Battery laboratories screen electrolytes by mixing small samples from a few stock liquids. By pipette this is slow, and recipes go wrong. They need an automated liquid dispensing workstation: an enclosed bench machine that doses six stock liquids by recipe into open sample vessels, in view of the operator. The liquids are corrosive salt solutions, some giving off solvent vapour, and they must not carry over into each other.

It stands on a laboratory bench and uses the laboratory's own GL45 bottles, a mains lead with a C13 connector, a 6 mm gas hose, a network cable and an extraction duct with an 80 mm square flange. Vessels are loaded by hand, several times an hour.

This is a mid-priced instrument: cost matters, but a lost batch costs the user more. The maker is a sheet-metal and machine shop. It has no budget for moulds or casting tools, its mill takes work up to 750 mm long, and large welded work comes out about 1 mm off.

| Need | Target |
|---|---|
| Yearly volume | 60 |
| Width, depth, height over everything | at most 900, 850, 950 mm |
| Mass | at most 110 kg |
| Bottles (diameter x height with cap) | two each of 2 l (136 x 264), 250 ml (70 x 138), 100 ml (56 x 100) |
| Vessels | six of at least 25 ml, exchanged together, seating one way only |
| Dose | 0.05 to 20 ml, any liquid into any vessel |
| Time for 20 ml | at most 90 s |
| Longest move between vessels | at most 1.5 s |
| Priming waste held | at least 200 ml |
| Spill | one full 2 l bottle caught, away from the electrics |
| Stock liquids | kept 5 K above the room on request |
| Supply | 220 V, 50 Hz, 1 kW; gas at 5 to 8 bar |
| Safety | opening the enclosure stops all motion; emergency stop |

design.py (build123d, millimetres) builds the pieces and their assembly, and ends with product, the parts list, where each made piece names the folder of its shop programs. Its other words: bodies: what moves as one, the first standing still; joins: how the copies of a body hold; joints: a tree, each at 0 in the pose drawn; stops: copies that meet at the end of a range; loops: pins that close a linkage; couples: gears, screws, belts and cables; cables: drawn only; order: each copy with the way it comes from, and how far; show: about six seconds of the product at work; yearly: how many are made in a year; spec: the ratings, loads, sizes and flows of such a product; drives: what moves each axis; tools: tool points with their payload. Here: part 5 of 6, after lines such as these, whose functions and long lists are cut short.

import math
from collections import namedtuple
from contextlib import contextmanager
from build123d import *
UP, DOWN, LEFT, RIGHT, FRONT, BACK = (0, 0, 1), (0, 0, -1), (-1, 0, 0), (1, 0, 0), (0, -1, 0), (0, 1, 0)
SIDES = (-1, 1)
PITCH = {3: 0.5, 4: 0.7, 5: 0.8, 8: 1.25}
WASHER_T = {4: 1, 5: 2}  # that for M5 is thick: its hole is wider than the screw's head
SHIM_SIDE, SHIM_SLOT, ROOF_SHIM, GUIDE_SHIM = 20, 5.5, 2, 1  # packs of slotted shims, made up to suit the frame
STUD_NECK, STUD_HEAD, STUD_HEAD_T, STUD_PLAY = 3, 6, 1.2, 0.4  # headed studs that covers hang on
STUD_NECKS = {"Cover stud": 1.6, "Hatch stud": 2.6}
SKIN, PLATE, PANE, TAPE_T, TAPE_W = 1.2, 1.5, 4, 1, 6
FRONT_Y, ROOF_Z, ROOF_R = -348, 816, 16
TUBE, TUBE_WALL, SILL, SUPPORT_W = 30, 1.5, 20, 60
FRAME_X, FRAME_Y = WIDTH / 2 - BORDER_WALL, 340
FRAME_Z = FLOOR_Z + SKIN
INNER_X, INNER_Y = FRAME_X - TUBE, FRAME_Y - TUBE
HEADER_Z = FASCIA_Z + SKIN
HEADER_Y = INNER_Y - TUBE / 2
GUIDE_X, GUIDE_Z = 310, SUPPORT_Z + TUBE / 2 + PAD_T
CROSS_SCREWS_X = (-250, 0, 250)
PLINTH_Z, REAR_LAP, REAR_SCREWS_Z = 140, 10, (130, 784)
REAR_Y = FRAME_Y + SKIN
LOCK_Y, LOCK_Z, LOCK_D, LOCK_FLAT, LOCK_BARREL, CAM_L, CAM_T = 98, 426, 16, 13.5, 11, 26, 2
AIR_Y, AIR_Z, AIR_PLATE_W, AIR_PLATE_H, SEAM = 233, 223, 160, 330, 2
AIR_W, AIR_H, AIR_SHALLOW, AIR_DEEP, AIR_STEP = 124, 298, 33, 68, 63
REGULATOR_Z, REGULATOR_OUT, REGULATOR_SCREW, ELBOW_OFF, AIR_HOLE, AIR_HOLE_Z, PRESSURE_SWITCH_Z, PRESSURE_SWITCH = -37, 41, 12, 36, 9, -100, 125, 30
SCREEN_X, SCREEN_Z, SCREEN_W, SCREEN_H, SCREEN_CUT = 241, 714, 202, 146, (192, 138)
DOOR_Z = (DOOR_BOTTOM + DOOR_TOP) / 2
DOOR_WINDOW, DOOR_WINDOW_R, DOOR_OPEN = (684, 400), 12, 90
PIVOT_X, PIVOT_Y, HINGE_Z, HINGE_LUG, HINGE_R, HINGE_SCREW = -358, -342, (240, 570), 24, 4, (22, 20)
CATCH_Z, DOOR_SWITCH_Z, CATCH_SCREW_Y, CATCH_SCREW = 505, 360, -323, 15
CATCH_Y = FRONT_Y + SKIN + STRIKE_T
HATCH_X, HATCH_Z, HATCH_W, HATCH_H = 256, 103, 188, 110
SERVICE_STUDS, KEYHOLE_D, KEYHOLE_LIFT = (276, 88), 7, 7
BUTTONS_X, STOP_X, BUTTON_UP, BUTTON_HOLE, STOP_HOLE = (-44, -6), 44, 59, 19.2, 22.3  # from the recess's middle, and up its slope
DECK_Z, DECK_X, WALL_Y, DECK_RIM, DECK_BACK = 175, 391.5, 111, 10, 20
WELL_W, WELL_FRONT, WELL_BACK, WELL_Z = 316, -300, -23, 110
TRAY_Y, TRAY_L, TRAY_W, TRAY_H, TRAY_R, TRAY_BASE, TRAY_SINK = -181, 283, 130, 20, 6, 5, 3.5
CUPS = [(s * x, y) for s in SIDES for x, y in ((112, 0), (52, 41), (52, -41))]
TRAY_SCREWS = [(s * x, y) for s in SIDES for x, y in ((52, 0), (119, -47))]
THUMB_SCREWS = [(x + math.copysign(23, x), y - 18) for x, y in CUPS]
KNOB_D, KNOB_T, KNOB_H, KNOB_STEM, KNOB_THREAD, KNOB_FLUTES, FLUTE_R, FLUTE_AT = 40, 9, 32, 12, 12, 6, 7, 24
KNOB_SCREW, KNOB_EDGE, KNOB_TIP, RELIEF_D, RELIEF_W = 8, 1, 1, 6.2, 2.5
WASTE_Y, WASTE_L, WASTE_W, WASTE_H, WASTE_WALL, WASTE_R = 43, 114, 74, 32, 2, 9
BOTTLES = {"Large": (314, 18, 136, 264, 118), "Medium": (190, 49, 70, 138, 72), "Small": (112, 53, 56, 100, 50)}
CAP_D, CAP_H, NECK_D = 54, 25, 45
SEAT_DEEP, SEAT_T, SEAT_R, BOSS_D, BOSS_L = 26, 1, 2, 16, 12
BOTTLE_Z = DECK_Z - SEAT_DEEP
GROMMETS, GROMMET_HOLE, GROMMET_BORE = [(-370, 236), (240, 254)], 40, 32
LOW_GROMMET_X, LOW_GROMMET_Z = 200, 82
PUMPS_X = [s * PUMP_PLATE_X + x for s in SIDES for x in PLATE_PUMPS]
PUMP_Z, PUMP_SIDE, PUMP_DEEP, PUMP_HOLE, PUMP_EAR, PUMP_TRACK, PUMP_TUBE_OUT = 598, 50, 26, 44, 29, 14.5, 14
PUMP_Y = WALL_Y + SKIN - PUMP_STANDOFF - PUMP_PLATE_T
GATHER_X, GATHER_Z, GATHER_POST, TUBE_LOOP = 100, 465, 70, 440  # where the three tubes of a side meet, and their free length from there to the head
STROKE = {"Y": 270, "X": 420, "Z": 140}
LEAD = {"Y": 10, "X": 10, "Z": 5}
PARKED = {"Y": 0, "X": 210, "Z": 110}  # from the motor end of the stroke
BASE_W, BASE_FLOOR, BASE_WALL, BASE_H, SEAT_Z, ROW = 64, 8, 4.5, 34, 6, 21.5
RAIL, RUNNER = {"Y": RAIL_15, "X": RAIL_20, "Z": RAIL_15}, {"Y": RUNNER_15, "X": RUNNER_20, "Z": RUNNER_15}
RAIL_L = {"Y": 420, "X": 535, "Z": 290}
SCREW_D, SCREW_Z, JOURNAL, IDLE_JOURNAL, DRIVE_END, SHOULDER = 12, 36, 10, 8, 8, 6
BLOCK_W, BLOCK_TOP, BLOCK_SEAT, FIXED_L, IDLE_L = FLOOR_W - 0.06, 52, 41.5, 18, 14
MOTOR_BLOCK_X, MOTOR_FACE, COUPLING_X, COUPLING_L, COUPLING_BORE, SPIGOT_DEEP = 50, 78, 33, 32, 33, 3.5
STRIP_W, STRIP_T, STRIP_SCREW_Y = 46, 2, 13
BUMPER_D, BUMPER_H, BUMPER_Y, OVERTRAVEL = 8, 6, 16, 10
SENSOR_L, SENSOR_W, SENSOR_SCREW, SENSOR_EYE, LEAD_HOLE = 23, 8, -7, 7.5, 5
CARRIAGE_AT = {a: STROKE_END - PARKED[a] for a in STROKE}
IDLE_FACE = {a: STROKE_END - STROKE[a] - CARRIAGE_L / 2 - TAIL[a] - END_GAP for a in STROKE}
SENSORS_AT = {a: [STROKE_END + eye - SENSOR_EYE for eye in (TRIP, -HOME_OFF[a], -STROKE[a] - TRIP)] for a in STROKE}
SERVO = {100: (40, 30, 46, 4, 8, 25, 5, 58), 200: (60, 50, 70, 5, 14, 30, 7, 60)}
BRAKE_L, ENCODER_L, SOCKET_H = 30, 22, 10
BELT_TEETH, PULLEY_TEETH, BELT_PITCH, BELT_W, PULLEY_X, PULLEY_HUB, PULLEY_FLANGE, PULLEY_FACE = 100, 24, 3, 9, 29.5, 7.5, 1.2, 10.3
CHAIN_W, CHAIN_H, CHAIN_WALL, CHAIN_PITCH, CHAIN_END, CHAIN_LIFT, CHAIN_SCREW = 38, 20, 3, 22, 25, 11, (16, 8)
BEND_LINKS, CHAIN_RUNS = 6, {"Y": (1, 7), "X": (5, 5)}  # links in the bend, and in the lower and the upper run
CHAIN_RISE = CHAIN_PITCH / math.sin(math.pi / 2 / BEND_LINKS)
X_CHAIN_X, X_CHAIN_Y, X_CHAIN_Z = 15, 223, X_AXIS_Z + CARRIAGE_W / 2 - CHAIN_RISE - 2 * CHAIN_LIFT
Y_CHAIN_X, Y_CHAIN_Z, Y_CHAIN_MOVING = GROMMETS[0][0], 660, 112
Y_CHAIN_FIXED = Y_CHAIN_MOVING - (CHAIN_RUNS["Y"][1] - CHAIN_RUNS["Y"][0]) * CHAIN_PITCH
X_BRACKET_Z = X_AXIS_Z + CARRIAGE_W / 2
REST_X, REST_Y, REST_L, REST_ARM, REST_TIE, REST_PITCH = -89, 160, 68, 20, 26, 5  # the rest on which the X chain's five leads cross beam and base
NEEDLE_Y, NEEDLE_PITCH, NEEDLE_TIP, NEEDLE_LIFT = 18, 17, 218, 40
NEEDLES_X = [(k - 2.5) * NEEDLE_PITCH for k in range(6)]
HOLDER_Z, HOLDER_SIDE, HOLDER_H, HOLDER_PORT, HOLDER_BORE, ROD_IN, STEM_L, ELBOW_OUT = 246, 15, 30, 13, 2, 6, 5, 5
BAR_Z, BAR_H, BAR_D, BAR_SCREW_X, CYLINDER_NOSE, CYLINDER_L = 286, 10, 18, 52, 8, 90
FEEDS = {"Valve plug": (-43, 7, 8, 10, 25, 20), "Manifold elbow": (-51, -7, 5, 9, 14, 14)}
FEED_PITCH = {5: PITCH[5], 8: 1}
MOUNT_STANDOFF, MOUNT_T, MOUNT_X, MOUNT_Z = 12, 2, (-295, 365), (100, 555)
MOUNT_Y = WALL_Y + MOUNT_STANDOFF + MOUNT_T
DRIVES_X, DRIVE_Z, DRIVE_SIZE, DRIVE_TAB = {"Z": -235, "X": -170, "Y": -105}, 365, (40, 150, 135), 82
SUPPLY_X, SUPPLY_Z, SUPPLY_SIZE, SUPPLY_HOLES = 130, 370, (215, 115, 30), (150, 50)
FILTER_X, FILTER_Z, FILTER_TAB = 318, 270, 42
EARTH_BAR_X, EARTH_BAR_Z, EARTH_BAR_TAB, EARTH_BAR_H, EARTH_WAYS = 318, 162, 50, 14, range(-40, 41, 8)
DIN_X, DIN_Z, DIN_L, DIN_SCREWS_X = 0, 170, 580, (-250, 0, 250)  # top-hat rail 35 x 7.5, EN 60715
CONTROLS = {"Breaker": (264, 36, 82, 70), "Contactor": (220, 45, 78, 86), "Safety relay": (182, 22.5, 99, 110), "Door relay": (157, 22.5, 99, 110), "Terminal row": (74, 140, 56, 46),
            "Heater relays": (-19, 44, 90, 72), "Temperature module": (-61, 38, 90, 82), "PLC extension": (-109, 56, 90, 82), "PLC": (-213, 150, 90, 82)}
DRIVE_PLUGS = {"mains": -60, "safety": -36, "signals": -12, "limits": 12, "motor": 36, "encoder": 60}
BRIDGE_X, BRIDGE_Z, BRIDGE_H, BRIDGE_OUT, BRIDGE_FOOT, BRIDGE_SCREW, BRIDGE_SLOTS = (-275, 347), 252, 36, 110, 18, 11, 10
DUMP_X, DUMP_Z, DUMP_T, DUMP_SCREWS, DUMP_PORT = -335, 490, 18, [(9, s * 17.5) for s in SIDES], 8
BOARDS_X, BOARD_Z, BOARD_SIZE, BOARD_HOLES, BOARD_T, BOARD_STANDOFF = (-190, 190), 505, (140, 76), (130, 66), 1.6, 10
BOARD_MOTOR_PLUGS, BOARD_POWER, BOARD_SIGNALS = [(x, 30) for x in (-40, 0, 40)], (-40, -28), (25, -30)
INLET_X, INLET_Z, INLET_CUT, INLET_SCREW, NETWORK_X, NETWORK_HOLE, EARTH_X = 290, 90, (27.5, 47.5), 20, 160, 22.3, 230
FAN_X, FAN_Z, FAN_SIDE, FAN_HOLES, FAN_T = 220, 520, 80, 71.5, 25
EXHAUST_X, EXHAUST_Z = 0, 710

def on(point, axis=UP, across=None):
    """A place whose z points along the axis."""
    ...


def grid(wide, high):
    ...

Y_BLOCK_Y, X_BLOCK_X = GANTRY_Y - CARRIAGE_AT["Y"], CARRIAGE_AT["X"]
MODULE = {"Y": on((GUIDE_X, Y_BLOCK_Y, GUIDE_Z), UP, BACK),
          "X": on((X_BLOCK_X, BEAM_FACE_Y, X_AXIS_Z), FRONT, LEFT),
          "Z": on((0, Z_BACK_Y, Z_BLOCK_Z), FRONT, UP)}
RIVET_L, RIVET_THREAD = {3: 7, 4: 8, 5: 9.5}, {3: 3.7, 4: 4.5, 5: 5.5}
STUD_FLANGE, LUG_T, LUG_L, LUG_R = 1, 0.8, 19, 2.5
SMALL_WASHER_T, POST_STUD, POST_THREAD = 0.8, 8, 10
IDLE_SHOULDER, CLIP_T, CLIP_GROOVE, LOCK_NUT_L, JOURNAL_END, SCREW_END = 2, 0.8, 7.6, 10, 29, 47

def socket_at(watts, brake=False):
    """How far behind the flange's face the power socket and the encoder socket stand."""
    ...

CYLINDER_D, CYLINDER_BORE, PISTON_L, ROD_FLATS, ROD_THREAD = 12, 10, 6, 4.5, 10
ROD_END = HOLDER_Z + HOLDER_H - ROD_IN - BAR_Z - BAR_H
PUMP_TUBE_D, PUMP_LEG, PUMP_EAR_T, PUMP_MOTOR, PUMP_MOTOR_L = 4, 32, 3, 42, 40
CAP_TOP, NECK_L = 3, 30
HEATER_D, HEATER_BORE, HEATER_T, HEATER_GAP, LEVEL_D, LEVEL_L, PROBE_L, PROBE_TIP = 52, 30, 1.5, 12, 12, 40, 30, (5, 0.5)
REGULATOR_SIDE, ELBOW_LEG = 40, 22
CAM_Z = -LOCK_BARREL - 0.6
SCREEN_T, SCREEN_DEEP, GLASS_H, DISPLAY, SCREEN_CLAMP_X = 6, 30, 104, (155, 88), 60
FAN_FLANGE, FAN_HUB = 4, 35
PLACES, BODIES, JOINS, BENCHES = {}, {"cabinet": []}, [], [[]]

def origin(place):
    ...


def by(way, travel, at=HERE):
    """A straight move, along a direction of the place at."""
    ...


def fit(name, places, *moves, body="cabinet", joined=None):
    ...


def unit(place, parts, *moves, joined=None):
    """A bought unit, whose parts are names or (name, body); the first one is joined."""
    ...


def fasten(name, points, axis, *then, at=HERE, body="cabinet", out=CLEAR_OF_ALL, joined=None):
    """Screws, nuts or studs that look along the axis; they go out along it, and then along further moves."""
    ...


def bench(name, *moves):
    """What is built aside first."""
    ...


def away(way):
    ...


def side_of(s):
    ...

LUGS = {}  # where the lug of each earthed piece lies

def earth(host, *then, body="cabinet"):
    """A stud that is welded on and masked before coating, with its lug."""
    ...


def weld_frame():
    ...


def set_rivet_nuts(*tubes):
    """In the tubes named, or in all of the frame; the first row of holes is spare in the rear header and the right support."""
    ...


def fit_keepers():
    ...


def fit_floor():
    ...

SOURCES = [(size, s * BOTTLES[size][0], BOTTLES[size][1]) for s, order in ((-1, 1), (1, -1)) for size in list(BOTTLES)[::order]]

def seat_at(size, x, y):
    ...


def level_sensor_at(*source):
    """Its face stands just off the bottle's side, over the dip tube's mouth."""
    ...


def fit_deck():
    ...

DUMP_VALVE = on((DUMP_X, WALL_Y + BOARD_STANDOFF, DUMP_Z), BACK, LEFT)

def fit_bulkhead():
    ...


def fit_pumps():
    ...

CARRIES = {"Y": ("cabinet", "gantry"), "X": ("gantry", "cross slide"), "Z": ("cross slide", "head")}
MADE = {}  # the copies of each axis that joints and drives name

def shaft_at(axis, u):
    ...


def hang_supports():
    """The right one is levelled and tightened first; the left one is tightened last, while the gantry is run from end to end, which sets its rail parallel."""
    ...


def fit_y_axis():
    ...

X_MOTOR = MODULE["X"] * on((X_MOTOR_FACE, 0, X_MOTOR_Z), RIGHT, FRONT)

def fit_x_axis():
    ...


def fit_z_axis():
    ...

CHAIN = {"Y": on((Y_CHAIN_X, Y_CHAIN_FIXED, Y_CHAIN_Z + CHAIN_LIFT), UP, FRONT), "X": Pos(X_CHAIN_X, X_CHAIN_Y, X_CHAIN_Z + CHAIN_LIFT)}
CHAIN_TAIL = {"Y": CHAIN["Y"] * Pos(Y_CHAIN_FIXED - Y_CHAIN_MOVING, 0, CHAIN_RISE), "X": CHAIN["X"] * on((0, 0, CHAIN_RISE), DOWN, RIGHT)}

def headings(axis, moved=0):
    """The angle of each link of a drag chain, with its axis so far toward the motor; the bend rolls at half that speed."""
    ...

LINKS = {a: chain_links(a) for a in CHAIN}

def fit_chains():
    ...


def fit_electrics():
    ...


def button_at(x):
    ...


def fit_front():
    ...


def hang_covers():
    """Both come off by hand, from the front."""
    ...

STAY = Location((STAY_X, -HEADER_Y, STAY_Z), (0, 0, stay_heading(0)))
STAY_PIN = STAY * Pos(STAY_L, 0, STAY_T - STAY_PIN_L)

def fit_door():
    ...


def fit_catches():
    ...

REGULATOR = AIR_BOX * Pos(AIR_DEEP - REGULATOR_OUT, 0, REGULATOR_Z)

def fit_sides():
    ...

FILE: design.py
def fit_rear_cover():
    corners = [(FAN_X + x, FAN_Z + z) for x, z in grid(FAN_HOLES, FAN_HOLES)]
    with bench("rear cover", away(BACK)):
        cover = fit("Rear cover", [Pos(0, REAR_Y, 0)])
        earth(cover)
        fasten("Clinch nut M4", [(EXHAUST_X + x, REAR_Y, EXHAUST_Z + z) for x, z in grid(FAN_HOLES, FAN_HOLES)], FRONT, joined=("press", cover))
        unit(on((FAN_X, REAR_Y, FAN_Z), FRONT, RIGHT), ["Fan", "Fan rotor"], away(FRONT))
        fasten("Button screw M4x12", [(x, REAR_Y + SKIN, z) for x, z in corners], BACK)
        for s in SIDES:
            fasten("Nyloc nut M4", [(x, REAR_Y - FAN_FLANGE, z) for x, z in corners if s * (x - FAN_X) > 0], FRONT, by(side_of(s), 20), away(FRONT), out=8)
    fasten("Button screw M4x8", [(x, REAR_Y + SKIN, z) for x in CROSS_SCREWS_X for z in REAR_SCREWS_Z], BACK)


def load_deck():
    fit("Waste box", [Pos(0, WASTE_Y, DECK_Z)], by(UP, 4), by(FRONT, 120), by(UP, DECK_RIM), away(FRONT), joined=("rests", ["Deck-1"]))
    for k, (size, x, y) in sorted(enumerate(SOURCES), key=lambda source: abs(source[1][1])):
        past_post = [by(FRONT, 150), by(LEFT, math.copysign(60, x))] * (size == "Large")
        with bench(f"bottle {k + 1}", by(UP, SEAT_DEEP + DECK_RIM + 4), *past_post, away(FRONT)):
            fit(f"{size} bottle", [Pos(x, y, BOTTLE_Z)], joined=("rests", [f"{size} seat-{1 + (x > 0)}"]))
            fit("Bottle cap", [Pos(x, y, BOTTLE_Z + BOTTLES[size][3] - CAP_TOP)], away(UP))
    at = Pos(0, TRAY_Y, WELL_Z)
    with bench("tray", by(UP, DECK_Z - WELL_Z + DECK_RIM + 4), away(FRONT)):
        base = fit("Tray base", [at], joined=("rests", ["Well-1"]))
        fit("Tray", [at * Pos(0, 0, TRAY_BASE)], away(UP))
        for name, points in (("Button screw M3x16", TRAY_SCREWS), ("Thumb screw M3x16", THUMB_SCREWS)):
            fasten(name, [(x, y, TRAY_H - TRAY_SINK) for x, y in points], UP, at=at)
        fit("Tray knob", [at * Pos(0, 0, TRAY_H)], away(UP))
        fit("Sample cup", [at * Pos(x, y, TRAY_BASE) for x, y in CUPS], away(UP), joined=("rests", base))


for work in (weld_frame, set_rivet_nuts, fit_keepers, fit_floor, fit_deck, fit_bulkhead, fit_pumps, hang_supports, fit_y_axis, fit_x_axis, fit_z_axis,
             fit_chains, fit_electrics, fit_front, hang_covers, fit_catches, load_deck, fit_door, fit_sides, fit_rear_cover):
    work()


# ---------------------------------------------------------------- pieces

TUBE_STEEL, SHEET, STAINLESS, ALUMINIUM, EXTRUDED = "mild steel S235", "steel DC01", "stainless steel 304", "aluminium 6061-T6", "aluminium 6063-T6"
WHITE, BLUE, BRUSHED, SILVER, BLACK = "#e6e6e4 paint", "#04427c paint", "stainless steel", "aluminium", "black paint"
PIECES = {}


def made(material, finish, *names):
    for name in names:
        PIECES[name] = {"folder": name.lower().replace(" ", "_").replace("-", "_"), "material": material, "finish": finish}


def standard(name, code):
    PIECES[name] = {"bought": code}


def bought(sold_as, *parts, **more):
    """A unit as sold; each part is (name, material, finish, grams, threads ...)."""
    for name, material, finish, grams, *threads in parts:
        PIECES[name] = {"bought": sold_as, "material": material, "finish": finish, "grams": grams, **({"threads": threads} if threads else {}), **more}


def thread(male, d, start, end, pitch=None):
    return {"male": male, "d": d, "pitch": pitch or PITCH[d], "from": list(start), "to": list(end)}


def male(d, z0, z1, pitch=None):
    return thread(True, d, (0, 0, z0), (0, 0, z1), pitch)


def female(d, z0, z1, pitch=None, at=(0, 0)):
    return thread(False, d, (*at, z0), (*at, z1), pitch)


made(TUBE_STEEL, WHITE, "Rear post", "Hinge post", "Catch post", "Bottom rail", "Top rail", "Cross rail", "Header", "Guide support", "Sill", "Foot plate", "Strike bar",
     "Door rail", "Stay rail", "Bulkhead rail", "Guide hanger")
made(TUBE_STEEL, "bright steel", "Guide pad")
made(TUBE_STEEL, "zinc steel", "Stay arm", "X flag")
made("brass C360", "brass", "Stay bush")
made(EXTRUDED, BLUE, "Border rail", "Border upright")
made(ALUMINIUM, BLUE, "Right-hand corner", "Left-hand corner")
made(SHEET, WHITE, "Roof", "Floor", "Rear cover", "Left panel", "Right panel", "Lower fascia", "Service cover", "Hatch", "Hatch back", "Button panel", "Button cheek",
     "Door", "Air plate", "Air box", "Air cheek", "Bulkhead", "Bay baffle", "Pane ledge")
made(STAINLESS, BRUSHED, "Handle", "Deck", "Well", "Waste plate", "Large seat", "Medium seat", "Small seat", "Tray pin", "Tray key pin",
     "Head cover", "Belt guard", "Y trough", "Y chain bracket", "X trough", "X chain bracket",
     "Deck kerb", "Large drain", "Left medium drain", "Right medium drain", "Small drain")
made("aluminium 5052-H32", SILVER, "Pump plate", "Mounting plate")
made(ALUMINIUM, BLACK, "Tray", "Tray base")
made(ALUMINIUM, SILVER, "Tray knob", "Waste box", "Carriage", "Fixed block", "Idle block", "Y motor block", "Z motor block", "Bearing cap",
     "Y strip", "X strip", "Z strip", "Rail bed", "Saddle", "Saddle block", "Head plate", "Cylinder bar", "X carriage", "X fixed block", "X idle block")
made("acetal (POM)", "black plastic", "Tube yoke")
made(EXTRUDED, SILVER, "Y base", "X base", "Z base", "Beam", "Motor angle")
made("PTFE", "#e7ddc2 plastic", "Sample cup")
made("stainless steel 316", BLACK, "Needle holder")
made("galvanised steel DX51D", "zinc steel", "Loom bridge")
made("FR4", "green plastic", "Pump board", "Pane block")
PIECES["Tray"]["threads"] = [female(KNOB_SCREW, 0, TRAY_H - TRAY_BASE)]
PIECES["Tray knob"]["threads"] = [male(KNOB_SCREW, -RELIEF_W, -KNOB_THREAD)]

for piece in PLACES:
    for start, code in (("Cap screw", "ISO4762"), ("Button screw", "ISO7380"), ("Countersunk screw", "ISO10642"), ("Set screw", "ISO4026"),
                        ("Nut", "ISO4032"), ("Thin nut", "ISO4035"), ("Nyloc nut", "ISO10511"), ("Clinch nut", "CLINCH"), ("Standoff", "STANDOFF"), ("Washer", "ISO7089")):
        if piece.startswith(start):
            standard(piece, code + piece[len(start):])
            if start == "Button screw":
                PIECES[piece]["finish"] = BRUSHED
standard("Earth stud", "STUD M4x12")
standard("Dowel", "ISO2338 4x12")
standard("Stay pin", "ISO2338 6x10")
standard("Panel magnet", "MAGNET 8x3")
standard("Idle bearing outer", "BEARING 608")
standard("Idle bearing inner", "BEARING 608")

STEEL, ZINC, GROUND, PA = "bearing steel", "zinc steel", "ground steel", "pa6"
for name, neck in STUD_NECKS.items():
    bought(f"headed weld pin 3 x {neck}, head 6", (name, TUBE_STEEL, WHITE, 0.4))
for d, standard, grams in ((4, "ISO 7093", 0.8), (5, "DIN 7349", 2.4)):
    bought(f"large washer M{d}, {3 * d} x {WASHER_T[d]}, {standard}", (f"Large washer M{d}", TUBE_STEEL, ZINC, grams))
for name, t in (("Guide shim", GUIDE_SHIM), ("Roof shim", ROOF_SHIM)):
    bought(f"slotted stainless shims 20 x 20, slot 5.5, leaves 0.05 to 1, pack of {t} mm", (name, STAINLESS, BRUSHED, 2.5 * t))
bought("male-female hexagon standoff M4 x 70 + 8, 7 across flats, stainless",
       ("Tube post", STAINLESS, BRUSHED, 23, male(4, 0, -POST_STUD), female(4, GATHER_POST, GATHER_POST - POST_THREAD)))
bought("knurled nylon thumb screw M3 x 16, high type", ("Thumb screw M3x16", PA, "white plastic", 0.6, male(3, 0, -16)))
bought("weld stud M4 x 8, ISO 13918 PT", ("Weld stud M4x8", TUBE_STEEL, "copper plated steel", 0.75, male(4, 1, 8)))
bought("square weld nut M4, DIN 928", ("Weld nut M4", TUBE_STEEL, WHITE, 1, female(4, 0, 3.5)))
for d, grams in ((3, 0.7), (4, 1.1), (5, 1.5)):
    bought(f"blind rivet nut M{d}, small countersunk head, steel", (f"Rivet nut M{d}", TUBE_STEEL, ZINC, grams, female(d, RIVET_THREAD[d] - RIVET_L[d], -RIVET_L[d])))

bought("serrated flange nut M3", ("Flange nut M3", TUBE_STEEL, ZINC, 0.6, female(3, 0, 3.7)))
bought("panel nut M22 x 1.5", ("Panel nut M22", PA, "grey plastic", 2, female(22, 0, 5, 1.5)))
bought("panel nut M19 x 1", ("Panel nut M19", "brass", "nickel", 4, female(19, 0, 3, 1)))
bought("thin nut M12 x 1 for a sensor", ("Sensor nut M12", STAINLESS, BRUSHED, 5, female(LEVEL_D, 0, 4, 1)))
bought("panel nut M16 x 1", ("Lock nut M16", "brass", "nickel", 3, female(16, 0, 3, 1)))
bought("rubber foot with stud 40 x 20, M8 x 23, 75 kg", ("Foot stud", TUBE_STEEL, ZINC, 25, male(8, 0, 23)), ("Foot rubber", "rubber", "black rubber", 23))
for sold_as, axes, grams_a_mm, grams in (("miniature 15, long, 6.37 kN", "YZ", 1.06, 92), ("20, long, 21.2 kN", "X", 2.21, 390)):
    runner = RUNNER[axes[0]]
    bought(f"profile rail and carriage {sold_as}", *[(f"{a} rail", STEEL, GROUND, round(grams_a_mm * RAIL_L[a])) for a in axes],
           (runner.name, STEEL, GROUND, grams, *[female(runner.screw, runner.top, runner.top - runner.thread, at=p) for p in grid(*runner.holes)]))
for a in STROKE:
    bought(f"ball screw and nut 12 x {LEAD[a]}, C7, for {STROKE[a]} travel", (f"{a} ball screw", STEEL, "bright steel", round(0.85 * (SCREW_END - IDLE_FACE[a])), male(JOURNAL, FIXED_L - 2, JOURNAL_END, 1)),
           (f"{a} ball nut", STEEL, "grey steel", 137))
bought("angular contact ball bearing 7900, 10 x 22 x 6, sealed", ("Thrust bearing outer", STEEL, GROUND, 6), ("Thrust bearing inner", STEEL, GROUND, 3))
bought("bearing lock nut M10 x 1, self-locking", ("Lock nut", "steel C45", "blackened steel", 6, female(JOURNAL, 0, LOCK_NUT_L, 1)))
bought("shaft circlip DIN 471 8 x 0.8, groove 7.6 x 0.9", ("Circlip", "spring steel", "blackened steel", 0.24), flexible=True)
bought("self-adhesive polyurethane bumper 8 x 6", ("Bumper", "rubber", "black rubber", 0.4))
bought("inductive proximity sensor 8 x 8 x 23, 24 V, range 2.5 mm", ("Axis sensor", "pbt", "#d9862b plastic", 4))
bought("junction box for three sensors, with an M8 socket of five poles", ("Sensor box", "pbt", "black plastic", 18))
bought("disc coupling with clamp hubs 30 x 32, bores 8 and 14, 2.5 N m", ("Y coupling", ALUMINIUM, SILVER, 48))
bought("disc coupling with clamp hubs 26 x 32, bores 8 and 8, 1.5 N m", ("Z coupling", ALUMINIUM, SILVER, 36))
for a, sold_as, case, rotor in (("Y", "200 W 0.64 N m, flange 60", 730, 170), ("X", "100 W 0.32 N m, flange 40", 400, 70), ("Z", "100 W 0.32 N m, flange 40, with 24 V 6 W spring brake", 610, 70)):
    bought(f"AC servo motor 220 V {sold_as}, 3000 rpm, 17-bit encoder", (f"{a} motor", "aluminium and steel", BLACK, case), (f"{a} motor rotor", "steel C45", "bright steel", rotor))
bought("timing pulley HTD 3M, 24 teeth, 9 mm belt, bore 8", ("Pulley", ALUMINIUM, SILVER, 14.3, thread(False, 4, (4, 0, PULLEY_HUB / 2), (8, 0, PULLEY_HUB / 2))))
bought("timing belt HTD 3M, 9 wide, endless, 300 long, 100 teeth", ("Belt", "rubber", "black rubber", 6), flexible=True)
bought("drag chain 38 x 20, pitch 22, radius 42, with end links", ("Chain link", PA, "black plastic", 4), ("Chain fixed end", PA, "black plastic", 5), ("Chain moving end", PA, "black plastic", 5))
bought("cable tie 100 x 2.5", ("Cable tie", PA, "black plastic", 0.3), ("Rest tie", PA, "black plastic", 0.3), flexible=True)
bought("crimp ring lug M4, 1.5 to 2.5 mm2", ("Earth lug", "copper", "tin", 1))
bought("serrated lock washer M4, 8 x 0.8", ("Earth lock washer", "spring steel", ZINC, 0.2))
bought("air cylinder, bore 10, stroke 40, spring return, non-rotating rod, with magnet",
       ("Cylinder", STAINLESS, BRUSHED, 34, male(CYLINDER_NOSE, 0, -BAR_H, 1), female(5, CYLINDER_L, CYLINDER_L - STEM_L - 1)),
       ("Piston", STAINLESS, "bright steel", 13, male(4, ROD_END + ROD_THREAD, ROD_END)))
bought("reed switch 24 V, with band clip for a round cylinder of bore 10", ("Reed switch", PA, "black plastic", 3))
bought("two-way throttle M5, push-in 4 mm", ("Throttle", "brass", "nickel", 6, male(5, 0, -STEM_L)))
bought("valve manifold, six 3/2 solenoid valves 24 V 1 W, 4 mm push-in ports, six sensor inputs, serial link",
       ("Valve manifold", ALUMINIUM, "light grey plastic", 170, *[female(d, 0, STEM_L + 1, FEED_PITCH[d], (x, y)) for x, y, d, *_ in FEEDS.values()]))
bought("angled plug M8, six poles, keyed", ("Valve plug", "pbt", "black plastic", 6, male(8, 0, -STEM_L, FEED_PITCH[8])))
bought("push-in swivel elbow M5, long, for 4 mm tube", ("Manifold elbow", "pbt", "#1a78d2 plastic", 4, male(5, 0, -STEM_L)))
bought("3/2 solenoid valve, normally closed, 24 V 3 W, with silencer, push-in 6 and 4 mm", ("Dump valve", ALUMINIUM, "light grey plastic", 130))
bought("PVDF union, barb for 0.8 mm bore to ferrule port for 2.4 mm tube", ("Union", "pvdf", "white plastic", 0.7))
bought("PVDF swivel elbow M5 with PTFE gasket, ferrule port for 2.4 mm tube", ("Elbow", "pvdf", "white plastic", 1, male(5, 0, -STEM_L)))
bought("dispensing needle, bore 0.5, with M5 Luer adapter and PTFE gasket", ("Needle hub", "pp", "#7fc9a0 plastic", 0.6, male(5, 0, STEM_L)), ("Needle", STAINLESS, BRUSHED, 0.06))
bought("peristaltic pump, four rollers, with stepper motor 42 x 40, 24 V 1.2 A, 0.42 N m", ("Pump head", "pps", "#3a3c42 plastic", 65), ("Pump motor", "steel", BLACK, 230),
       ("Pump rotor", "steel and acetal", "#e07a3c plastic", 70), ("Pump tube", "silicone", "white rubber", 2))
bought("self-adhesive clip for a 2.4 mm tube", ("Tube clip", PA, "white plastic", 0.7))
bought("nylon P-clip 5 mm, 10 wide, M4, natural", ("P-clip", PA, "white plastic", 0.6), flexible=True)
bought("self-adhesive stand-off clip for two 4 mm lines", ("Feed clip", PA, "black plastic", 2))
for size, millilitres, grams in (("Large", 2000, 780), ("Medium", 250, 180), ("Small", 100, 105)):
    lip = BOTTLES[size][3] - CAP_TOP
    bought(f"laboratory bottle {millilitres} ml, GL45", (f"{size} bottle", "glass", "clear", grams, male(NECK_D, lip, lip - 20, 4)))
bought("screw cap GL45 with tube port and vent", ("Bottle cap", "pp", "#1f3f8f plastic", 19, female(NECK_D, 0, CAP_TOP - CAP_H, 4)))
bought("self-adhesive silicone heater 24 V 10 W, with 80 C thermostat and thermal fuse", ("Heater", "silicone", "#b5482e rubber", 4))
bought("Pt100 contact sensor M12 x 1 x 30, sealed sprung tip 0.5 N, PTFE case, three wires", ("Temperature sensor", "PTFE", "white plastic", 8, male(LEVEL_D, PROBE_TIP[1], PROBE_L - 1, 1)))
bought("capacitive liquid level sensor M12 x 1 x 40, 24 V, flush, non-contact, PTFE case", ("Level sensor", "PTFE", "white plastic", 12, male(LEVEL_D, 0, LEVEL_L - 1, 1)))
bought("weld socket M12 x 1, 16 x 12", ("Sensor socket", STAINLESS, BRUSHED, 8, female(LEVEL_D, 0, BOSS_L, 1)))
bought("filter regulator valve G1/4, 0.5 to 8 bar, with gauge",
       ("Regulator", "aluminium A380", SILVER, 150, *[thread(False, 4, (REGULATOR_OUT, s * REGULATOR_SCREW, 0), (REGULATOR_OUT - 10, s * REGULATOR_SCREW, 0)) for s in SIDES],
        *[thread(False, 13, (0, s * REGULATOR_SIDE / 2, 0), (0, s * (REGULATOR_SIDE / 2 - 9), 0), 1.337) for s in SIDES],
        female(30, 16, 10, 1.5), female(30, -21, -15, 1.5), thread(False, 10, (-20, 0, 0), (-14, 0, 0), 1)),
       ("Regulator knob", "acetal", "black plastic", 50, male(30, 16, 10.5, 1.5)), ("Regulator bowl", "pc", "clear", 14, male(30, -21, -15.5, 1.5)),
       ("Regulator gauge", "pc", "#8fb8e6 plastic", 12, thread(True, 10, (-20, 0, 0), (-14.5, 0, 0), 1)))
bought("blue one-touch L fitting G1/4 for 6 mm tube", ("Air elbow", "pbt", "#1a78d2 plastic", 16, male(13, 0, -8, 1.337)))
bought("digital pressure switch 30 x 30, 24 V, 10 bar, with push-in tee", ("Pressure switch", "pbt", "#2b3440 plastic", 40))
bought("panel clip for pressure switch 30 x 30", ("Switch clip", "acetal", "black plastic", 4))
bought("concealed cabinet hinge, weld-on, 52 high", ("Hinge door leaf", TUBE_STEEL, WHITE, 22), ("Hinge frame leaf", TUBE_STEEL, ZINC, 55))
bought("magnetic catch 40 x 13, 3 kg", ("Magnet catch", "abs and ferrite", "white plastic", 11))
bought("push latch with magnet, push to open, 1.5 kg", ("Push latch", "abs and ferrite", "white plastic", 10))
bought("double-sided glazing tape 6 x 1", ("Side tape", "foam", "black rubber", 6), ("Door tape", "foam", "black rubber", 8))
bought("toughened glass pane 348 x 466 x 4, corners R27, ground edges", ("Side pane", "glass", "clear", 1615))
bought("toughened glass pane 698 x 414 x 4, corners R19, ground edges", ("Door pane", "glass", "clear", 2887))
bought("inductive safety door switch 24 V, two outputs, range 4 mm", ("Door switch", "pbt", "light grey plastic", 10))
bought("cam lock 16 x 11 with quarter-turn detent", ("Lock", "zinc", "chrome", 10, male(LOCK_D, 0, -LOCK_BARREL + 2, 1)), ("Lock plug", "zinc", "chrome", 9, female(3, CAM_Z - 1, CAM_Z + 4.5)))
bought("cam 26 for cam lock 16", ("Lock cam", TUBE_STEEL, ZINC, 6))
bought("rubber grommet for a 40 mm hole, 40 x 32, 1.2 mm panel", ("Grommet", "rubber", "black rubber", 6), flexible=True)
bought("rubber sleeve grommet for a 5 mm hole, bore 2.6, 4.5 mm wall", ("Lead grommet", "rubber", "black rubber", 0.2), flexible=True)
bought("rubber grommet for a 9 mm hole, bore 6.2, 1.2 mm panel", ("Air grommet", "rubber", "black rubber", 0.4), flexible=True)
bought("touchscreen 7 inch, 24 V 8 W, cut-out 192 x 138", ("Touchscreen", "abs", "#dcd8c8 plastic", 480), ("Touchscreen glass", "glass", "#6d7078 plastic", 20), ("Touchscreen display", "glass", "#e8f2fa plastic", 60))
bought("panel clamp for touchscreen", ("Screen clamp", TUBE_STEEL, ZINC, 5))
for colour, finish in (("White", "white plastic"), ("Green", "#2fbf62 plastic")):
    bought(f"push button switch 19 mm, momentary, {colour.lower()}, 24 V 5 A", (f"{colour} button", STAINLESS, BRUSHED, 22, male(19, 0, -16, 1)), (f"{colour} button cap", "pc", finish, 1.2))
bought("emergency stop button 22 mm, 30 mm head, twist release", ("Stop button", PA, "#e8c21a plastic", 14, male(22, 0, -SKIN - 12, 1.5)), ("Stop button head", PA, "#e0281e plastic", 9))
bought("yellow legend ring 42 for stop button 22 mm", ("Stop ring", "pvc", "#e8c21a plastic", 1.3))
bought("clip-on contact block, 2 NC, for stop button 22 mm", ("Stop contacts", PA, "grey plastic", 28))
bought("IEC appliance inlet with switch and fuse, C14, 250 V 10 A, screwed", ("Mains inlet", PA, "black plastic", 30))
bought("RJ45 panel socket M22", ("Network socket", PA, "black plastic", 14, male(22, 0, -28, 1.5)))
bought("axial fan 80 x 80 x 25, 24 V 2 W, 64 m3/h", ("Fan", "pbt", "black plastic", 44), ("Fan rotor", "pbt", "dark grey plastic", 30))
bought("AC servo drive 220 V 200 W, 1.6 A rated, 5.8 A peak, with two-channel STO, limit inputs and dynamic brake", ("Servo drive", "aluminium and pc", "#3c4048 plastic", 750))
bought("enclosed power supply 230 V to 24 V, 350 W", ("Power supply", ALUMINIUM, SILVER, 760, *[female(4, 0, 6, at=p) for p in grid(*SUPPLY_HOLES)]))
bought("mains filter 250 V 6 A", ("Mains filter", "steel", ZINC, 150))
bought("brass earth bar, eleven screw terminals 4 mm2", ("Earth bar", "brass", "nickel", 100))
bought("top-hat rail 35 x 7.5, EN 60715", ("Top-hat rail", "steel", ZINC, 205))
for name, sold_as, finish, grams in (("Breaker", "two-pole circuit breaker 230 V C6", "white", 210), ("Contactor", "contactor 20 A, four poles and a mirror contact, coil 24 V", "grey", 340),
                                     ("Safety relay", "safety relay 24 V, two channels, three contacts 6 A", "yellow", 170), ("Terminal row", "row of 24 terminal blocks 2.5 mm2, four of them earth and five with a fuse", "grey", 220),
                                     ("Door relay", "safety relay 24 V for a door switch with two outputs, automatic reset, three contacts 6 A", "yellow", 170),
                                     ("Temperature module", "PLC extension, six Pt100 inputs, 24 V", "dark grey", 140),
                                     ("Heater relays", "relay module, eight channels, 24 V 2 A", "blue", 150), ("PLC extension", "PLC extension, 16 inputs, 16 outputs, 24 V", "dark grey", 200),
                                     ("PLC", "PLC 24 V, 24 inputs, 24 outputs, nine pulse axes, Ethernet and serial link", "dark grey", 520)):
    bought(sold_as + ", with clip for top-hat rail", (name, "pc", f"{finish} plastic", grams))


# ---------------------------------------------------------------- joints and drives

FORWARD = {"Y": -130}  # between the bottles the head can move neither sideways nor down
# Homing, after power-up or an emergency stop: Y forward, which is free from every place, then Z up, then X to the middle. From there Y runs straight back to park.
# The drives' torque limit stands at the rated force, and at a third of it while homing or jogging.
RANGE = {a: (PARKED[a] - STROKE[a] - OVERTRAVEL, PARKED[a] + OVERTRAVEL) for a in STROKE}  # toward the motor, from bumper to bumper
FORCE, SPEED = {"Y": 360, "X": 170, "Z": 360}, {"Y": 300, "X": 400, "Z": 150}
JOINTS, STOPS, COUPLES, DRIVES = [], [], [], []
for a, (fixed, moving) in CARRIES.items():
    way, parts = by(RIGHT, 1, MODULE[a]), MADE[a]
    JOINTS += [{"name": a, "type": "slide", "on": fixed, "moves": moving, "at": origin(shaft_at(a, CARRIAGE_AT[a])), "axis": way, "range": RANGE[a], **({} if a == "Y" else {"after": FORWARD})},
               {"name": f"{a} screw", "type": "hinge", "on": fixed, "moves": f"{a} screw", "at": origin(shaft_at(a, 0)), "axis": way}]
    STOPS += [{"joint": a, "at": RANGE[a][0], "between": [parts["carriage"][0], parts["Idle block"][0]]}, {"joint": a, "at": RANGE[a][1], "between": [parts["screw"][1], parts["Fixed block"][0]]}]
    COUPLES.append({"follows": f"{a} screw", "drive": a, "ratio": -360 / LEAD[a], "between": parts["screw"], "unit": True})
    DRIVES.append({"joint": a, "by": parts["motor"], "rated": FORCE[a], "peak": 3 * FORCE[a], "speed": SPEED[a], "brake": a == "Z"})
JOINTS.append({"name": "X motor", "type": "hinge", "on": "gantry", "moves": "X motor", "at": origin(X_MOTOR), "axis": LEFT})
COUPLES.append({"follows": "X motor", "drive": "X screw", "between": MADE["X"]["pulleys"][::-1], "belt": MADE["X"]["belt"][0]})
for k, (needle_x, pump_x) in enumerate(zip(NEEDLES_X, PUMPS_X), 1):
    cylinder = [f"Cylinder-{k}", f"Piston-{k}"]
    JOINTS += [{"name": f"needle {k}", "type": "slide", "on": "head", "moves": f"needle {k}", "at": [needle_x, NEEDLE_Y, BAR_Z], "axis": DOWN, "range": [0, NEEDLE_LIFT]},
               {"name": f"pump {k}", "type": "hinge", "on": "cabinet", "moves": f"pump {k}", "at": [pump_x, PUMP_Y, PUMP_Z], "axis": BACK}]
    STOPS += [{"joint": f"needle {k}", "at": at, "between": cylinder[::-1]} for at in (0, NEEDLE_LIFT)]
    DRIVES += [{"joint": f"needle {k}", "by": cylinder, "rated": 30, "peak": 55, "speed": 200},
               {"joint": f"pump {k}", "by": [f"Pump motor-{k}", f"Pump rotor-{k}"], "rated": 0.3, "peak": 0.42, "speed": 2880}]
JOINTS.append({"name": "door", "type": "hinge", "on": "cabinet", "moves": "door", "at": [PIVOT_X, PIVOT_Y, DOOR_Z], "axis": DOWN, "range": [0, DOOR_OPEN], "holds_by": ["Magnet catch-1", "Strike bar-1"]})
STOPS += [{"joint": "door", "at": 0, "between": ["Strike bar-1", "Magnet catch-1"]}, {"joint": "door", "at": DOOR_OPEN, "between": ["Stay rail-1", "Stay pin-1"]}]
JOINTS.append({"name": "stay", "type": "hinge", "on": "cabinet", "moves": "stay", "at": origin(STAY), "axis": DOWN})
LOOPS = [{"between": ["door", "stay"], "type": "slot", "along": RIGHT, "at": origin(STAY_PIN), "axis": UP}]
COVER_RANGE = (0, KEYHOLE_LIFT + (KEYHOLE_D - STUD_NECK) / 2)
JOINTS.append({"name": "service cover", "type": "slide", "on": "cabinet", "moves": "service cover", "at": [0, FRONT_Y, HATCH_Z], "axis": UP, "range": COVER_RANGE, "holds_by": "hand"})
STOPS += [{"joint": "service cover", "at": at, "between": ["Cover stud-1", "Lower fascia-1"]} for at in COVER_RANGE]
for k, (s, name) in enumerate(((-1, "left lock"), (1, "right lock")), 1):
    pair = [f"Lock plug-{k}", f"Lock-{k}"]
    JOINTS.append({"name": name, "type": "hinge", "on": "cabinet", "moves": name, "at": [s * FRAME_X, LOCK_Y, LOCK_Z], "axis": side_of(s), "range": [0, 90], "holds_by": pair})
    STOPS += [{"joint": name, "at": at, "between": pair} for at in (0, 90)]


def bends(axis, moved=0):
    angles = headings(axis, moved)
    return [b - a for a, b in zip([0] + angles, angles)]


LINK_BEND = 180 / BEND_LINKS
for a, links in LINKS.items():
    across, before = by(FRONT, 1, CHAIN[a]), CARRIES[a][0]
    for (body, place), bent_by in zip(links.items(), bends(a)):
        JOINTS.append({"name": body, "type": "hinge", "on": before, "moves": body, "at": origin(place), "axis": across, "range": [-1 - bent_by, LINK_BEND + 1 - bent_by], "limp": True})
        before = body
    LOOPS.append({"between": [before, CARRIES[a][1]], "at": origin(CHAIN_TAIL[a]), "axis": across})

SHOW, NOW = [], {"Y": 0, "X": 0, "Z": 0}


def travel(seconds, **goal):
    """Moves the axes; the drag chains roll along, a link or less at a time."""
    start = dict(NOW)
    steps = math.ceil(max(abs(goal.get(a, NOW[a]) - NOW[a]) for a in CHAIN) / CHAIN_PITCH)
    for k in range(1, steps + 1):
        NOW.update({a: start[a] + (goal[a] - start[a]) * k / steps for a in goal})
        rolled = {body: now - drawn for a in CHAIN for body, now, drawn in list(zip(LINKS[a], bends(a, NOW[a]), bends(a)))[1:-1]}
        pace = 0.7 + 0.9 * ((2 * k - 1) / steps - 1) ** 2
        SHOW.append({"move": {name: round(v, 3) for name, v in {**NOW, **rolled}.items()}, "seconds": round(pace * seconds / steps, 3), "steady": True})


def dose(needle, cup):
    """Brings a needle over a cup, dips it, turns its pump and lifts it again."""
    x, y = CUPS[cup]
    travel(0.7, Y=TRAY_Y + y - NEEDLE_Y, X=NEEDLES_X[needle - 1] - x)
    SHOW.extend([{"move": {"Z": PARKED["Z"] - STROKE["Z"], f"needle {needle}": NEEDLE_LIFT}, "seconds": 0.5}, {"move": {f"pump {needle}": 720}, "seconds": 0.5, "steady": True},
                 {"move": {"Z": NOW["Z"], f"needle {needle}": 0}, "seconds": 0.4}])


travel(0.7, Z=40, **FORWARD)
dose(6, 0)
dose(1, 3)
dose(3, 2)
travel(0.3, X=0)
travel(0.8, Y=0, Z=0)
SHOW += [{"move": {"door": 70}, "seconds": 0.7}, {"move": {"door": 0}, "seconds": 0.6}]  # the tray is changed

# ---------------------------------------------------------------- cables and tubes
# Mains, 220 V 50 Hz, 4.5 A: fused inlet > breaker > filter > 24 V supply, and through two poles of the contactor > three servo drives (5.8 A peak each).
# Earth: inlet > stud on the plinth > earth bar on the bare mounting plate > frame, bulkhead, air box, both sides, rear cover, roof, both chain troughs,
# and the earth terminals, which take the third core of each mains cable.
# 24 V, 14.6 A, from the supply, in two cores of 2.5 mm2 > five fused terminals, which draw 12 A at most:
#   2 A fuse > PLC, its two extensions, touchscreen, sensors and the manifold's logic (1.3 A); 0.5 A fuse > fan (0.1 A); 2 A fuse > safety relay and door relay (0.8 A);
#   10 A fuse, through the contactor's third pole > both pump boards (7.2 A; each has a 5 A fuse, and the PLC enables its drivers);
#   4 A fuse, through its fourth pole > heater relays (2.5 A) and the six valve coils (0.25 A).
# Stop button, two channels > safety relay. Its first contact > the contactor's coil; its second > the door relay's supply; its third > PLC.
# The green button resets it through the contactor's mirror contact; the white one starts a run at the PLC.
# Door switch, two channels > door relay, which resets itself. Its first contact > STO A of each drive; its second > STO B, Z's brake output (0.25 A)
# and the air dump valve, so that the needles spring up; its third > PLC, which takes the enable off the pumps. Without STO the drives short their motors.
# An open door leaves the contactor in: drives and encoders stay powered and keep their positions, and the heaters stay on.
# Each servo motor has a power and an encoder cable to its drive; two more cores in Z's power cable work the brake.
# Two limit sensors and a home sensor an axis > its drive; those of X and Z through a junction box and a plugged trunk.
# Six reed switches > manifold, whose plugged cable carries both its supplies and the PLC's serial link; X and Y move only while all six say "up".
# Pressure switch > PLC; six level sensors > PLC extension; six Pt100 > temperature module, by which the PLC switches the six heater relays.
# PLC > step and direction to three drives and two pump boards, data to the touchscreen and the network socket.
# Air, 6 bar: regulator > pressure switch > dump valve > manifold > six throttles and cylinders.
# The ties along the looms, the tube and the frame, and the plugs on the cables' ends are not drawn
CABLES = []
MAINS, MOTOR, SIGNAL, LOW_VOLTS, EARTH, AIR, LIQUID = "black rubber", "#e07820 rubber", "grey rubber", "#24408e rubber", "#9bbd2a rubber", "#3a8fe0 plastic", "white plastic"
PAIR = ("#c0281e rubber", "black rubber")
HARNESS_Y, LOOM_Y, LOOM_PITCH, LOOM_WIDE = 298, MOUNT_Y + BRIDGE_OUT + PLATE + 2.3, 4.5, 7
LOOM_Z = {"upper": BRIDGE_Z - BRIDGE_H / 2 + 4, "mains": BRIDGE_Z - 6, "lower": FRAME_Z + 5}
LOOM = {level: 0 for level in (*LOOM_Z, *SIDES)}  # lanes taken, in the looms and in the two low grommets


def through(body, point, way):
    return [body, [round(v, 2) + 0 for v in point], [round(v, 3) + 0 for v in Vector(way).normalized()]]


def laid(corners, radius, body="cabinet"):
    """Points along straight runs with round corners."""
    p = [Vector(c) for c in corners]
    p = [b for a, b in zip([None] + p, p) if a is None or (b - a).length > 0.01]
    ways = [(b - a).normalized() for a, b in zip(p, p[1:])]
    points = [through(body, p[0], ways[0])]
    for k in range(1, len(p) - 1):
        room = min((p[k] - p[j]).length * (0.95 if j in (0, len(p) - 1) else 0.49) for j in (k - 1, k + 1))
        back = min(radius * math.tan(math.radians(ways[k - 1].get_angle(ways[k])) / 2), room)
        if back > 0.2:
            points += [through(body, p[k] - ways[k - 1] * back, ways[k - 1]), through(body, p[k] + ways[k] * back, ways[k])]
    return points + [through(body, p[-1], ways[-1])]


def cable(d, finish, points):
    CABLES.append({"d": d, "finish": finish, "through": points})


def wire(d, finish, *corners):
    cable(d, finish, laid(corners, 3.2 * d))


def lane(level="upper"):
    """The next free (y, z) in a loom that runs across the bay: on the bridge, in front of it for the mains, or on the floor."""
    row, column = divmod(LOOM[level], LOOM_WIDE)
    LOOM[level] += 1
    y = MOUNT_Y + BRIDGE_OUT - (column + 0.5) * LOOM_PITCH if level == "mains" else LOOM_Y + column * LOOM_PITCH
    return y, LOOM_Z[level] + row * LOOM_PITCH


def to_loom(terminal, y, z):
    """From a terminal that looks toward the rear cover; above the loom's left part the servo drives stand in the way."""
    x, _, high = terminal
    if x < DRIVES_X["Y"] + DRIVE_SIZE[0] and high > DRIVE_Z - DRIVE_TAB:
        behind, under = max(y + HARNESS_Y - LOOM_Y, HARNESS_Y - 8), z if y >= LOOM_Y else BRIDGE_Z + BRIDGE_H / 2 + 6
        return [terminal, (x, behind, high), (x, behind, under), (x, y, under), (x, y, z)]
    return [terminal, (x, y, high), (x, y, z)]


def link(d, finish, a, b, level="upper"):
    """A wire between two terminals, or from a way that ends near the loom to a terminal."""
    y, z = lane(level)
    start = to_loom(a, y, z) if isinstance(a, tuple) else [*a, (a[-1][0], y, z)]
    wire(d, finish, *start, *to_loom(b, y, z)[::-1])


def pair(d, way, end, level="upper"):
    """Both leads of a part, side by side."""
    for s, finish in zip(SIDES, PAIR):
        *start, terminal = [(x + s * 0.55 * d, y, z) for x, y, z in (*way, end)]
        link(d, finish, start, terminal, level)


def pole(name, along=0, side=1):
    x, _, high, deep = CONTROLS[name]
    return x + along, MOUNT_Y + deep - 18, DIN_Z + side * (high / 2 - 7)


def plug(axis, name, aside=0):
    high = DRIVE_PLUGS[name]
    return DRIVES_X[axis] + high / 10 + aside, MOUNT_Y + DRIVE_SIZE[2] + 8, DRIVE_Z + high


def pad(board, at):
    return BOARDS_X[board] - at[0], MOUNT_Y - MOUNT_T + BOARD_STANDOFF + BOARD_T, BOARD_Z + at[1]


def from_lug(host):
    return [origin(LUGS[host] * Pos(LUG_L + x, 0, LUG_R)) for x in (0, 16)]


EARTH_TERMINALS = [(EARTH_BAR_X, MOUNT_Y + EARTH_BAR_H, EARTH_BAR_Z + z) for z in EARTH_WAYS]


def wire_earth():
    """Each earthed piece has a lead of its own to the bar, with a bow to spare where the piece comes off."""
    left, right = [(x + 8, y + dy) for (x, y), dy in zip(GROMMETS, (-10, 0))]
    ways = {"Floor-1": [(EARTH_X, 280, 130)], "Cross rail-1": [(125, 276, 138)], "Air box-1": [(-290, 273, 146)], "Bulkhead-1": [(375, 170, 154)],
            "Right panel-1": [(365, 250, 210), (345, 230, 162)], "Rear cover-1": [(150, 320, 290), (250, 300, 170)],
            "Left panel-1": [(-300, 282, 425), (-300, 282, 178)], "Roof-1": [(125, 325, 715), (*right, 715), (*right, 570), (340, 290, 480), (340, 290, 186)],
            "Y trough-1": [(*left, HEADER_Z + TUBE / 2), (*left, 560), (-304, 286, 450), (-304, 286, 194)]}
    for (host, corners), (x, y, z) in zip(ways.items(), EARTH_TERMINALS[1:]):
        wire(2.6, EARTH, *from_lug(host), *corners, (x, corners[-1][1], z), (x, y, z))
    link(2.6, EARTH, EARTH_TERMINALS[0], pole("Terminal row", 58, -1), "lower")


def wire_bay():
    supply = [(SUPPLY_X + SUPPLY_SIZE[0] / 2 - 7 + k, MOUNT_Y + 16, SUPPLY_Z + 12 * k) for k in (-3, 3)]
    filter_in, filter_out = [(FILTER_X + s * 12, MOUNT_Y + 30, FILTER_Z + 22) for s in (1, -1)]
    inlet_y = REAR_Y - 24
    wire(5, MAINS, (INLET_X, inlet_y, INLET_Z + 14), (INLET_X, 270, INLET_Z + 14), (pole("Breaker")[0], 235, pole("Breaker", 0, -1)[2]), pole("Breaker", 0, -1))
    wire(2.6, EARTH, (INLET_X, inlet_y, INLET_Z - 12), (INLET_X, 296, INLET_Z - 12), (EARTH_X + 35, 296, INLET_Z), *from_lug("Mains inlet-1")[::-1])
    for a, b in ((pole("Breaker"), filter_in), (filter_out, supply[0]), ((filter_out[0] + 8, *filter_out[1:]), pole("Contactor", 13))):
        link(4.4, MAINS, a, b, "mains")
    for k, a in enumerate(DRIVES_X):
        link(4.4, MAINS, pole("Contactor", 4 - 4.5 * k), plug(a, "mains"), "mains")
        link(3.4, LOW_VOLTS, pole("Door relay", 3.5 * k), plug(a, "safety"))
        link(4, SIGNAL, pole("PLC", 18 * k - 9), plug(a, "signals"))
    for s, finish, along in zip(SIDES, PAIR, (49, 58)):  # unfused: 2.5 mm2 each, for all that the supply gives
        link(3.6, finish, (supply[1][0] + 2 * s, *supply[1][1:]), pole("Terminal row", along))
    for k, (name, along) in enumerate((("Safety relay", -7), ("Heater relays", 13), ("Temperature module", 9), ("PLC extension", 18), ("PLC", 63))):
        link(3.4, LOW_VOLTS, pole("Terminal row", 4 - 9 * k), pole(name, along))
    for a, b in ((pole("PLC extension", 0), pole("Heater relays", -13)), (pole("PLC", 54), pole("PLC extension", -18)), (pole("PLC extension", 9), pole("Temperature module", -9)),
                 (pole("Safety relay", -3.5), pole("PLC", 27)), (pole("Terminal row", -50), pole("PLC", -27))):
        link(3, SIGNAL, a, b)
    link(3.4, LOW_VOLTS, pole("Safety relay", 7), pole("Door relay", -8))
    link(3, SIGNAL, pole("Door relay", -7, -1), pole("PLC", 54, -1), "lower")
    for k in range(2):  # to the contactor's two 24 V poles, and back from them
        link(4.4, LOW_VOLTS, pole("Terminal row", 40 + 9 * k, -1), pole("Contactor", 4.5 + 9 * k, -1), "lower")
    for k in range(2):  # its coil, and its mirror contact
        link(3, LOW_VOLTS, pole("Safety relay", 3 + 4 * k, -1), pole("Contactor", -13.5 + 9 * k, -1), "lower")
    coil = [origin(DUMP_VALVE * Pos(0, 51, DUMP_T + out)) for out in (0, 25)]
    pair(1.6, [*coil, (-300, 225, 500), (-300, 225, 290)], pole("Door relay", 7))
    pair(1.4, [(FAN_X, REAR_Y - 2, FAN_Z - FAN_SIDE / 2), (FAN_X, REAR_Y - 2, 440), (FAN_X, 290, 400), (FAN_X, 290, 285)], pole("Terminal row", -41))
    link(4, SIGNAL, [(NETWORK_X, REAR_Y - 28, INLET_Z), (NETWORK_X, 280, INLET_Z)], pole("PLC", -63, -1), "lower")
    for board in range(2):
        link(4, LOW_VOLTS, pole("Terminal row", 13 + 9 * board), pad(board, BOARD_POWER))
        link(4, SIGNAL, pole("PLC", 36 + 9 * board), pad(board, BOARD_SIGNALS))
        for k, at in enumerate(BOARD_MOTOR_PLUGS[::-1]):
            for s, finish in zip(SIDES, PAIR):  # a twisted pair for each winding
                motor, end, y = (PUMPS_X[3 * board + k] + 2.5 * s, PUMP_Y + PUMP_MOTOR_L, PUMP_Z - 14), pad(board, (at[0] - 2.5 * s, at[1])), 172 + 6 * k + 1.4 * s
                wire(2.6, finish, motor, (motor[0], y, motor[2]), (end[0], y, end[2]), end)


def under_deck(start, *corners):
    """Hangs down, and passes through the next free place in the nearer of the bulkhead's low grommets."""
    x, y, _ = (start, *corners)[-1]
    s = int(math.copysign(1, x))
    row, column = divmod(LOOM[s], 4)
    LOOM[s] += 1
    across, z = s * LOW_GROMMET_X + 5.5 * (column - 1.5), LOW_GROMMET_Z + 5.5 * (row - 1.5)
    return [start, *corners, (x, y, z), (across, WALL_Y - 20, z), (across, WALL_Y + 60, z)]


def dump_port(s):
    return [origin(DUMP_VALVE * Pos(0, s * DUMP_PORT, DUMP_T + out)) for out in (-10, 45)]


def wire_deck():
    for k, (size, x, y) in enumerate(SOURCES):
        leads = origin(seat_at(size, x, y) * Pos(5 - HEATER_D / 2, 0, -SEAT_T - HEATER_T))
        pair(1.6, under_deck(leads), pole("Heater relays", 6 * k - 15, -1), "lower")
        link(2, SIGNAL, under_deck((x, y, BOTTLE_Z - PROBE_L)), pole("Temperature module", 5 * k - 12.5, -1), "lower")
        tail = [origin(level_sensor_at(size, x, y) * Pos(0, 0, LEVEL_L + out)) for out in (0, 12)]
        link(2.4, SIGNAL, under_deck(*tail), pole("PLC extension", 8 * k - 20, -1), "lower")
    for x, deep, d, end in ((BUTTONS_X[0], 30, 3, pole("PLC", 63, -1)), (BUTTONS_X[1], 30, 3, pole("Safety relay", -7, -1)), (STOP_X, 47, 4, pole("Safety relay", -2, -1))):
        link(d, SIGNAL, under_deck(*[origin(button_at(x) * Pos(0, 0, -z)) for z in (deep, deep + 25)]), end, "lower")
    switch = (SKIN - FRAME_X + AIR_SHALLOW + 23.8, AIR_Y, AIR_Z + PRESSURE_SWITCH_Z + 9)
    link(2.6, SIGNAL, [switch, (-318, *switch[1:]), (-318, AIR_Y, 280)], pole("PLC", -63))
    outlet, hole = (*origin(REGULATOR * Pos(0, -ELBOW_OFF, 0))[:2], AIR_Z + REGULATOR_Z - ELBOW_LEG), AIR_Z + AIR_HOLE_Z
    tee = (switch[0], AIR_Y - 8, switch[2] - 14)
    wire(6, AIR, outlet, (*outlet[:2], hole), (-300, outlet[1], hole), (-300, tee[1], tee[2]), tee)
    on_to = (tee[0], AIR_Y + 8, tee[2])
    wire(6, AIR, on_to, (-312, *on_to[1:]), (-312, on_to[1], 400), *dump_port(-1)[::-1])


def down_to(hole, end, d):
    """From a grommet to a drive's plug, or by the loom to a terminal."""
    x, y = hole
    if end[2] > DRIVE_Z:
        behind = HARNESS_Y + (end[2] - DRIVE_Z) / 5
        return [(x, y, 575), (end[0], behind, 560), (end[0], behind, end[2]), end]
    loom_y, loom_z = lane()
    clear = max(x, (x - GROMMETS[0][0]) / 2 - 305) if x < 0 else x + 30
    return [(x, y, 570), (clear, loom_y, 480), (clear, loom_y, loom_z), *to_loom(end, loom_y, loom_z)[::-1]]

def wire_y_axis():
    (gx, gy), top = GROMMETS[1], GUIDE_Z + SCREW_Z + SERVO[200][0] / 2 + SOCKET_H
    for k, (name, behind) in enumerate(zip(("motor", "encoder"), socket_at(200))):
        hole, y = (gx + 6 * k - 3, gy + 7), Y_BLOCK_Y + MOTOR_FACE + behind
        wire(5, (MOTOR, SIGNAL)[k], (GUIDE_X, y, top), (GUIDE_X, y, top + 30), (*hole, top + 30), *down_to(hole, plug("Y", name), 5))
    z = GUIDE_Z + BASE_FLOOR + SENSOR_W / 2
    for k, u in enumerate(SENSORS_AT["Y"]):
        hole, x = (gx + 3 * k - 3, gy - 7), GUIDE_X - BASE_W / 2 - 9 - 2.6 * k
        way = [(GUIDE_X - ROW - SENSOR_W / 2, Y_BLOCK_Y + u, z), (x, Y_BLOCK_Y + u, z), (x, gy - 50, z), (*hole, z)]
        wire(2.4, SIGNAL, *way, *down_to(hole, plug("Y", "limits", 2.5 * k - 2.5), 2.4))
    x, back, post, pitch = GUIDE_X - BASE_W / 2 - 19.5, FRONT_Y + SCREEN_DEEP, (INNER_X - 6, 7 - INNER_Y), 4
    starts = [[(x - 5 * k, back, SCREEN_Z), (x - 5 * k, back + 40, SCREEN_Z)] for k in range(2)]
    under, climb = HEADER_Z - 5, (x - 2, TUBE / 2 + 5 - HEADER_Y)  # the door switch's lead is tied along the front header, out of the head's way
    starts.append([(post[0], CATCH_Y + 14, DOOR_SWITCH_Z), (*post, DOOR_SWITCH_Z), (*post, under), (climb[0], post[1], under), (*climb, under), (*climb, z - 2 * pitch)])
    for k, (start, finish, end) in enumerate(zip(starts, (LOW_VOLTS, SIGNAL, SIGNAL), (pole("Terminal row", -59), pole("PLC", 0), pole("Door relay", -4)))):
        hole, level = (gx + 5 * k - 8, gy), z - pitch * k
        wire(3.6, finish, *start, (x, back + 80, level), (x, gy - 60, level), (*hole, level), *down_to(hole, end, 3.6))


def in_chain(axis, across, up):
    return [through(body, (place * Pos(CHAIN_PITCH / 2, across, up)).position, by(RIGHT, 1, place)) for body, place in LINKS[axis].items()]


def wire_gantry(d, finish, a, b, start, on_gantry=None, *beyond):
    """From the bay through the Y chain, in lane a across it and b outward; then to the gantry's corners, or on through the X chain and over a lane of the rest."""
    radius, x, y = 3.2 * d, GROMMETS[0][0] + a, GROMMETS[0][1] - b
    low, middle, high = Y_CHAIN_Z + CHAIN_LIFT - b, X_CHAIN_Z + CHAIN_LIFT + b, X_CHAIN_Z + CHAIN_LIFT + CHAIN_RISE - b
    bay = start + [(x, y, start[-1][2])] if isinstance(start, list) else down_to((x, y), start, d)[::-1]
    points = laid([*bay, (x, y, low), (x, Y_CHAIN_FIXED + CHAIN_H / 2, low)], radius) + in_chain("Y", a, -b)
    tail = [(x, Y_CHAIN_MOVING + along, low + CHAIN_RISE + 2 * b) for along in (CHAIN_H / 2, CHAIN_END + CHAIN_PITCH)]
    if on_gantry:
        return cable(d, finish, points + laid([*tail, *on_gantry(x, X_CHAIN_Y - a, middle)], radius, "gantry"))
    points += laid([*tail, (x, X_CHAIN_Y - a, middle), (X_CHAIN_X - CHAIN_H / 2, X_CHAIN_Y - a, middle)], radius + 8, "gantry") + in_chain("X", -a, b)
    rest_lane, corners, *on_head = beyond
    aside, over = rest_lane * REST_PITCH, X_BRACKET_Z + STRIP_T + d / 2
    rise = [(X_CHAIN_X - CHAIN_H / 2, X_CHAIN_Y - a, high), (X_CHAIN_X - 37, X_CHAIN_Y - a, high), (X_CHAIN_X - 65, X_CHAIN_Y - aside, over), (REST_X + aside, X_CHAIN_Y - aside, over)]
    points += laid(rise + corners(REST_X + aside, over), radius, "cross slide")
    cable(d, finish, points + [p for leg in on_head for p in laid(leg, radius, "head")])
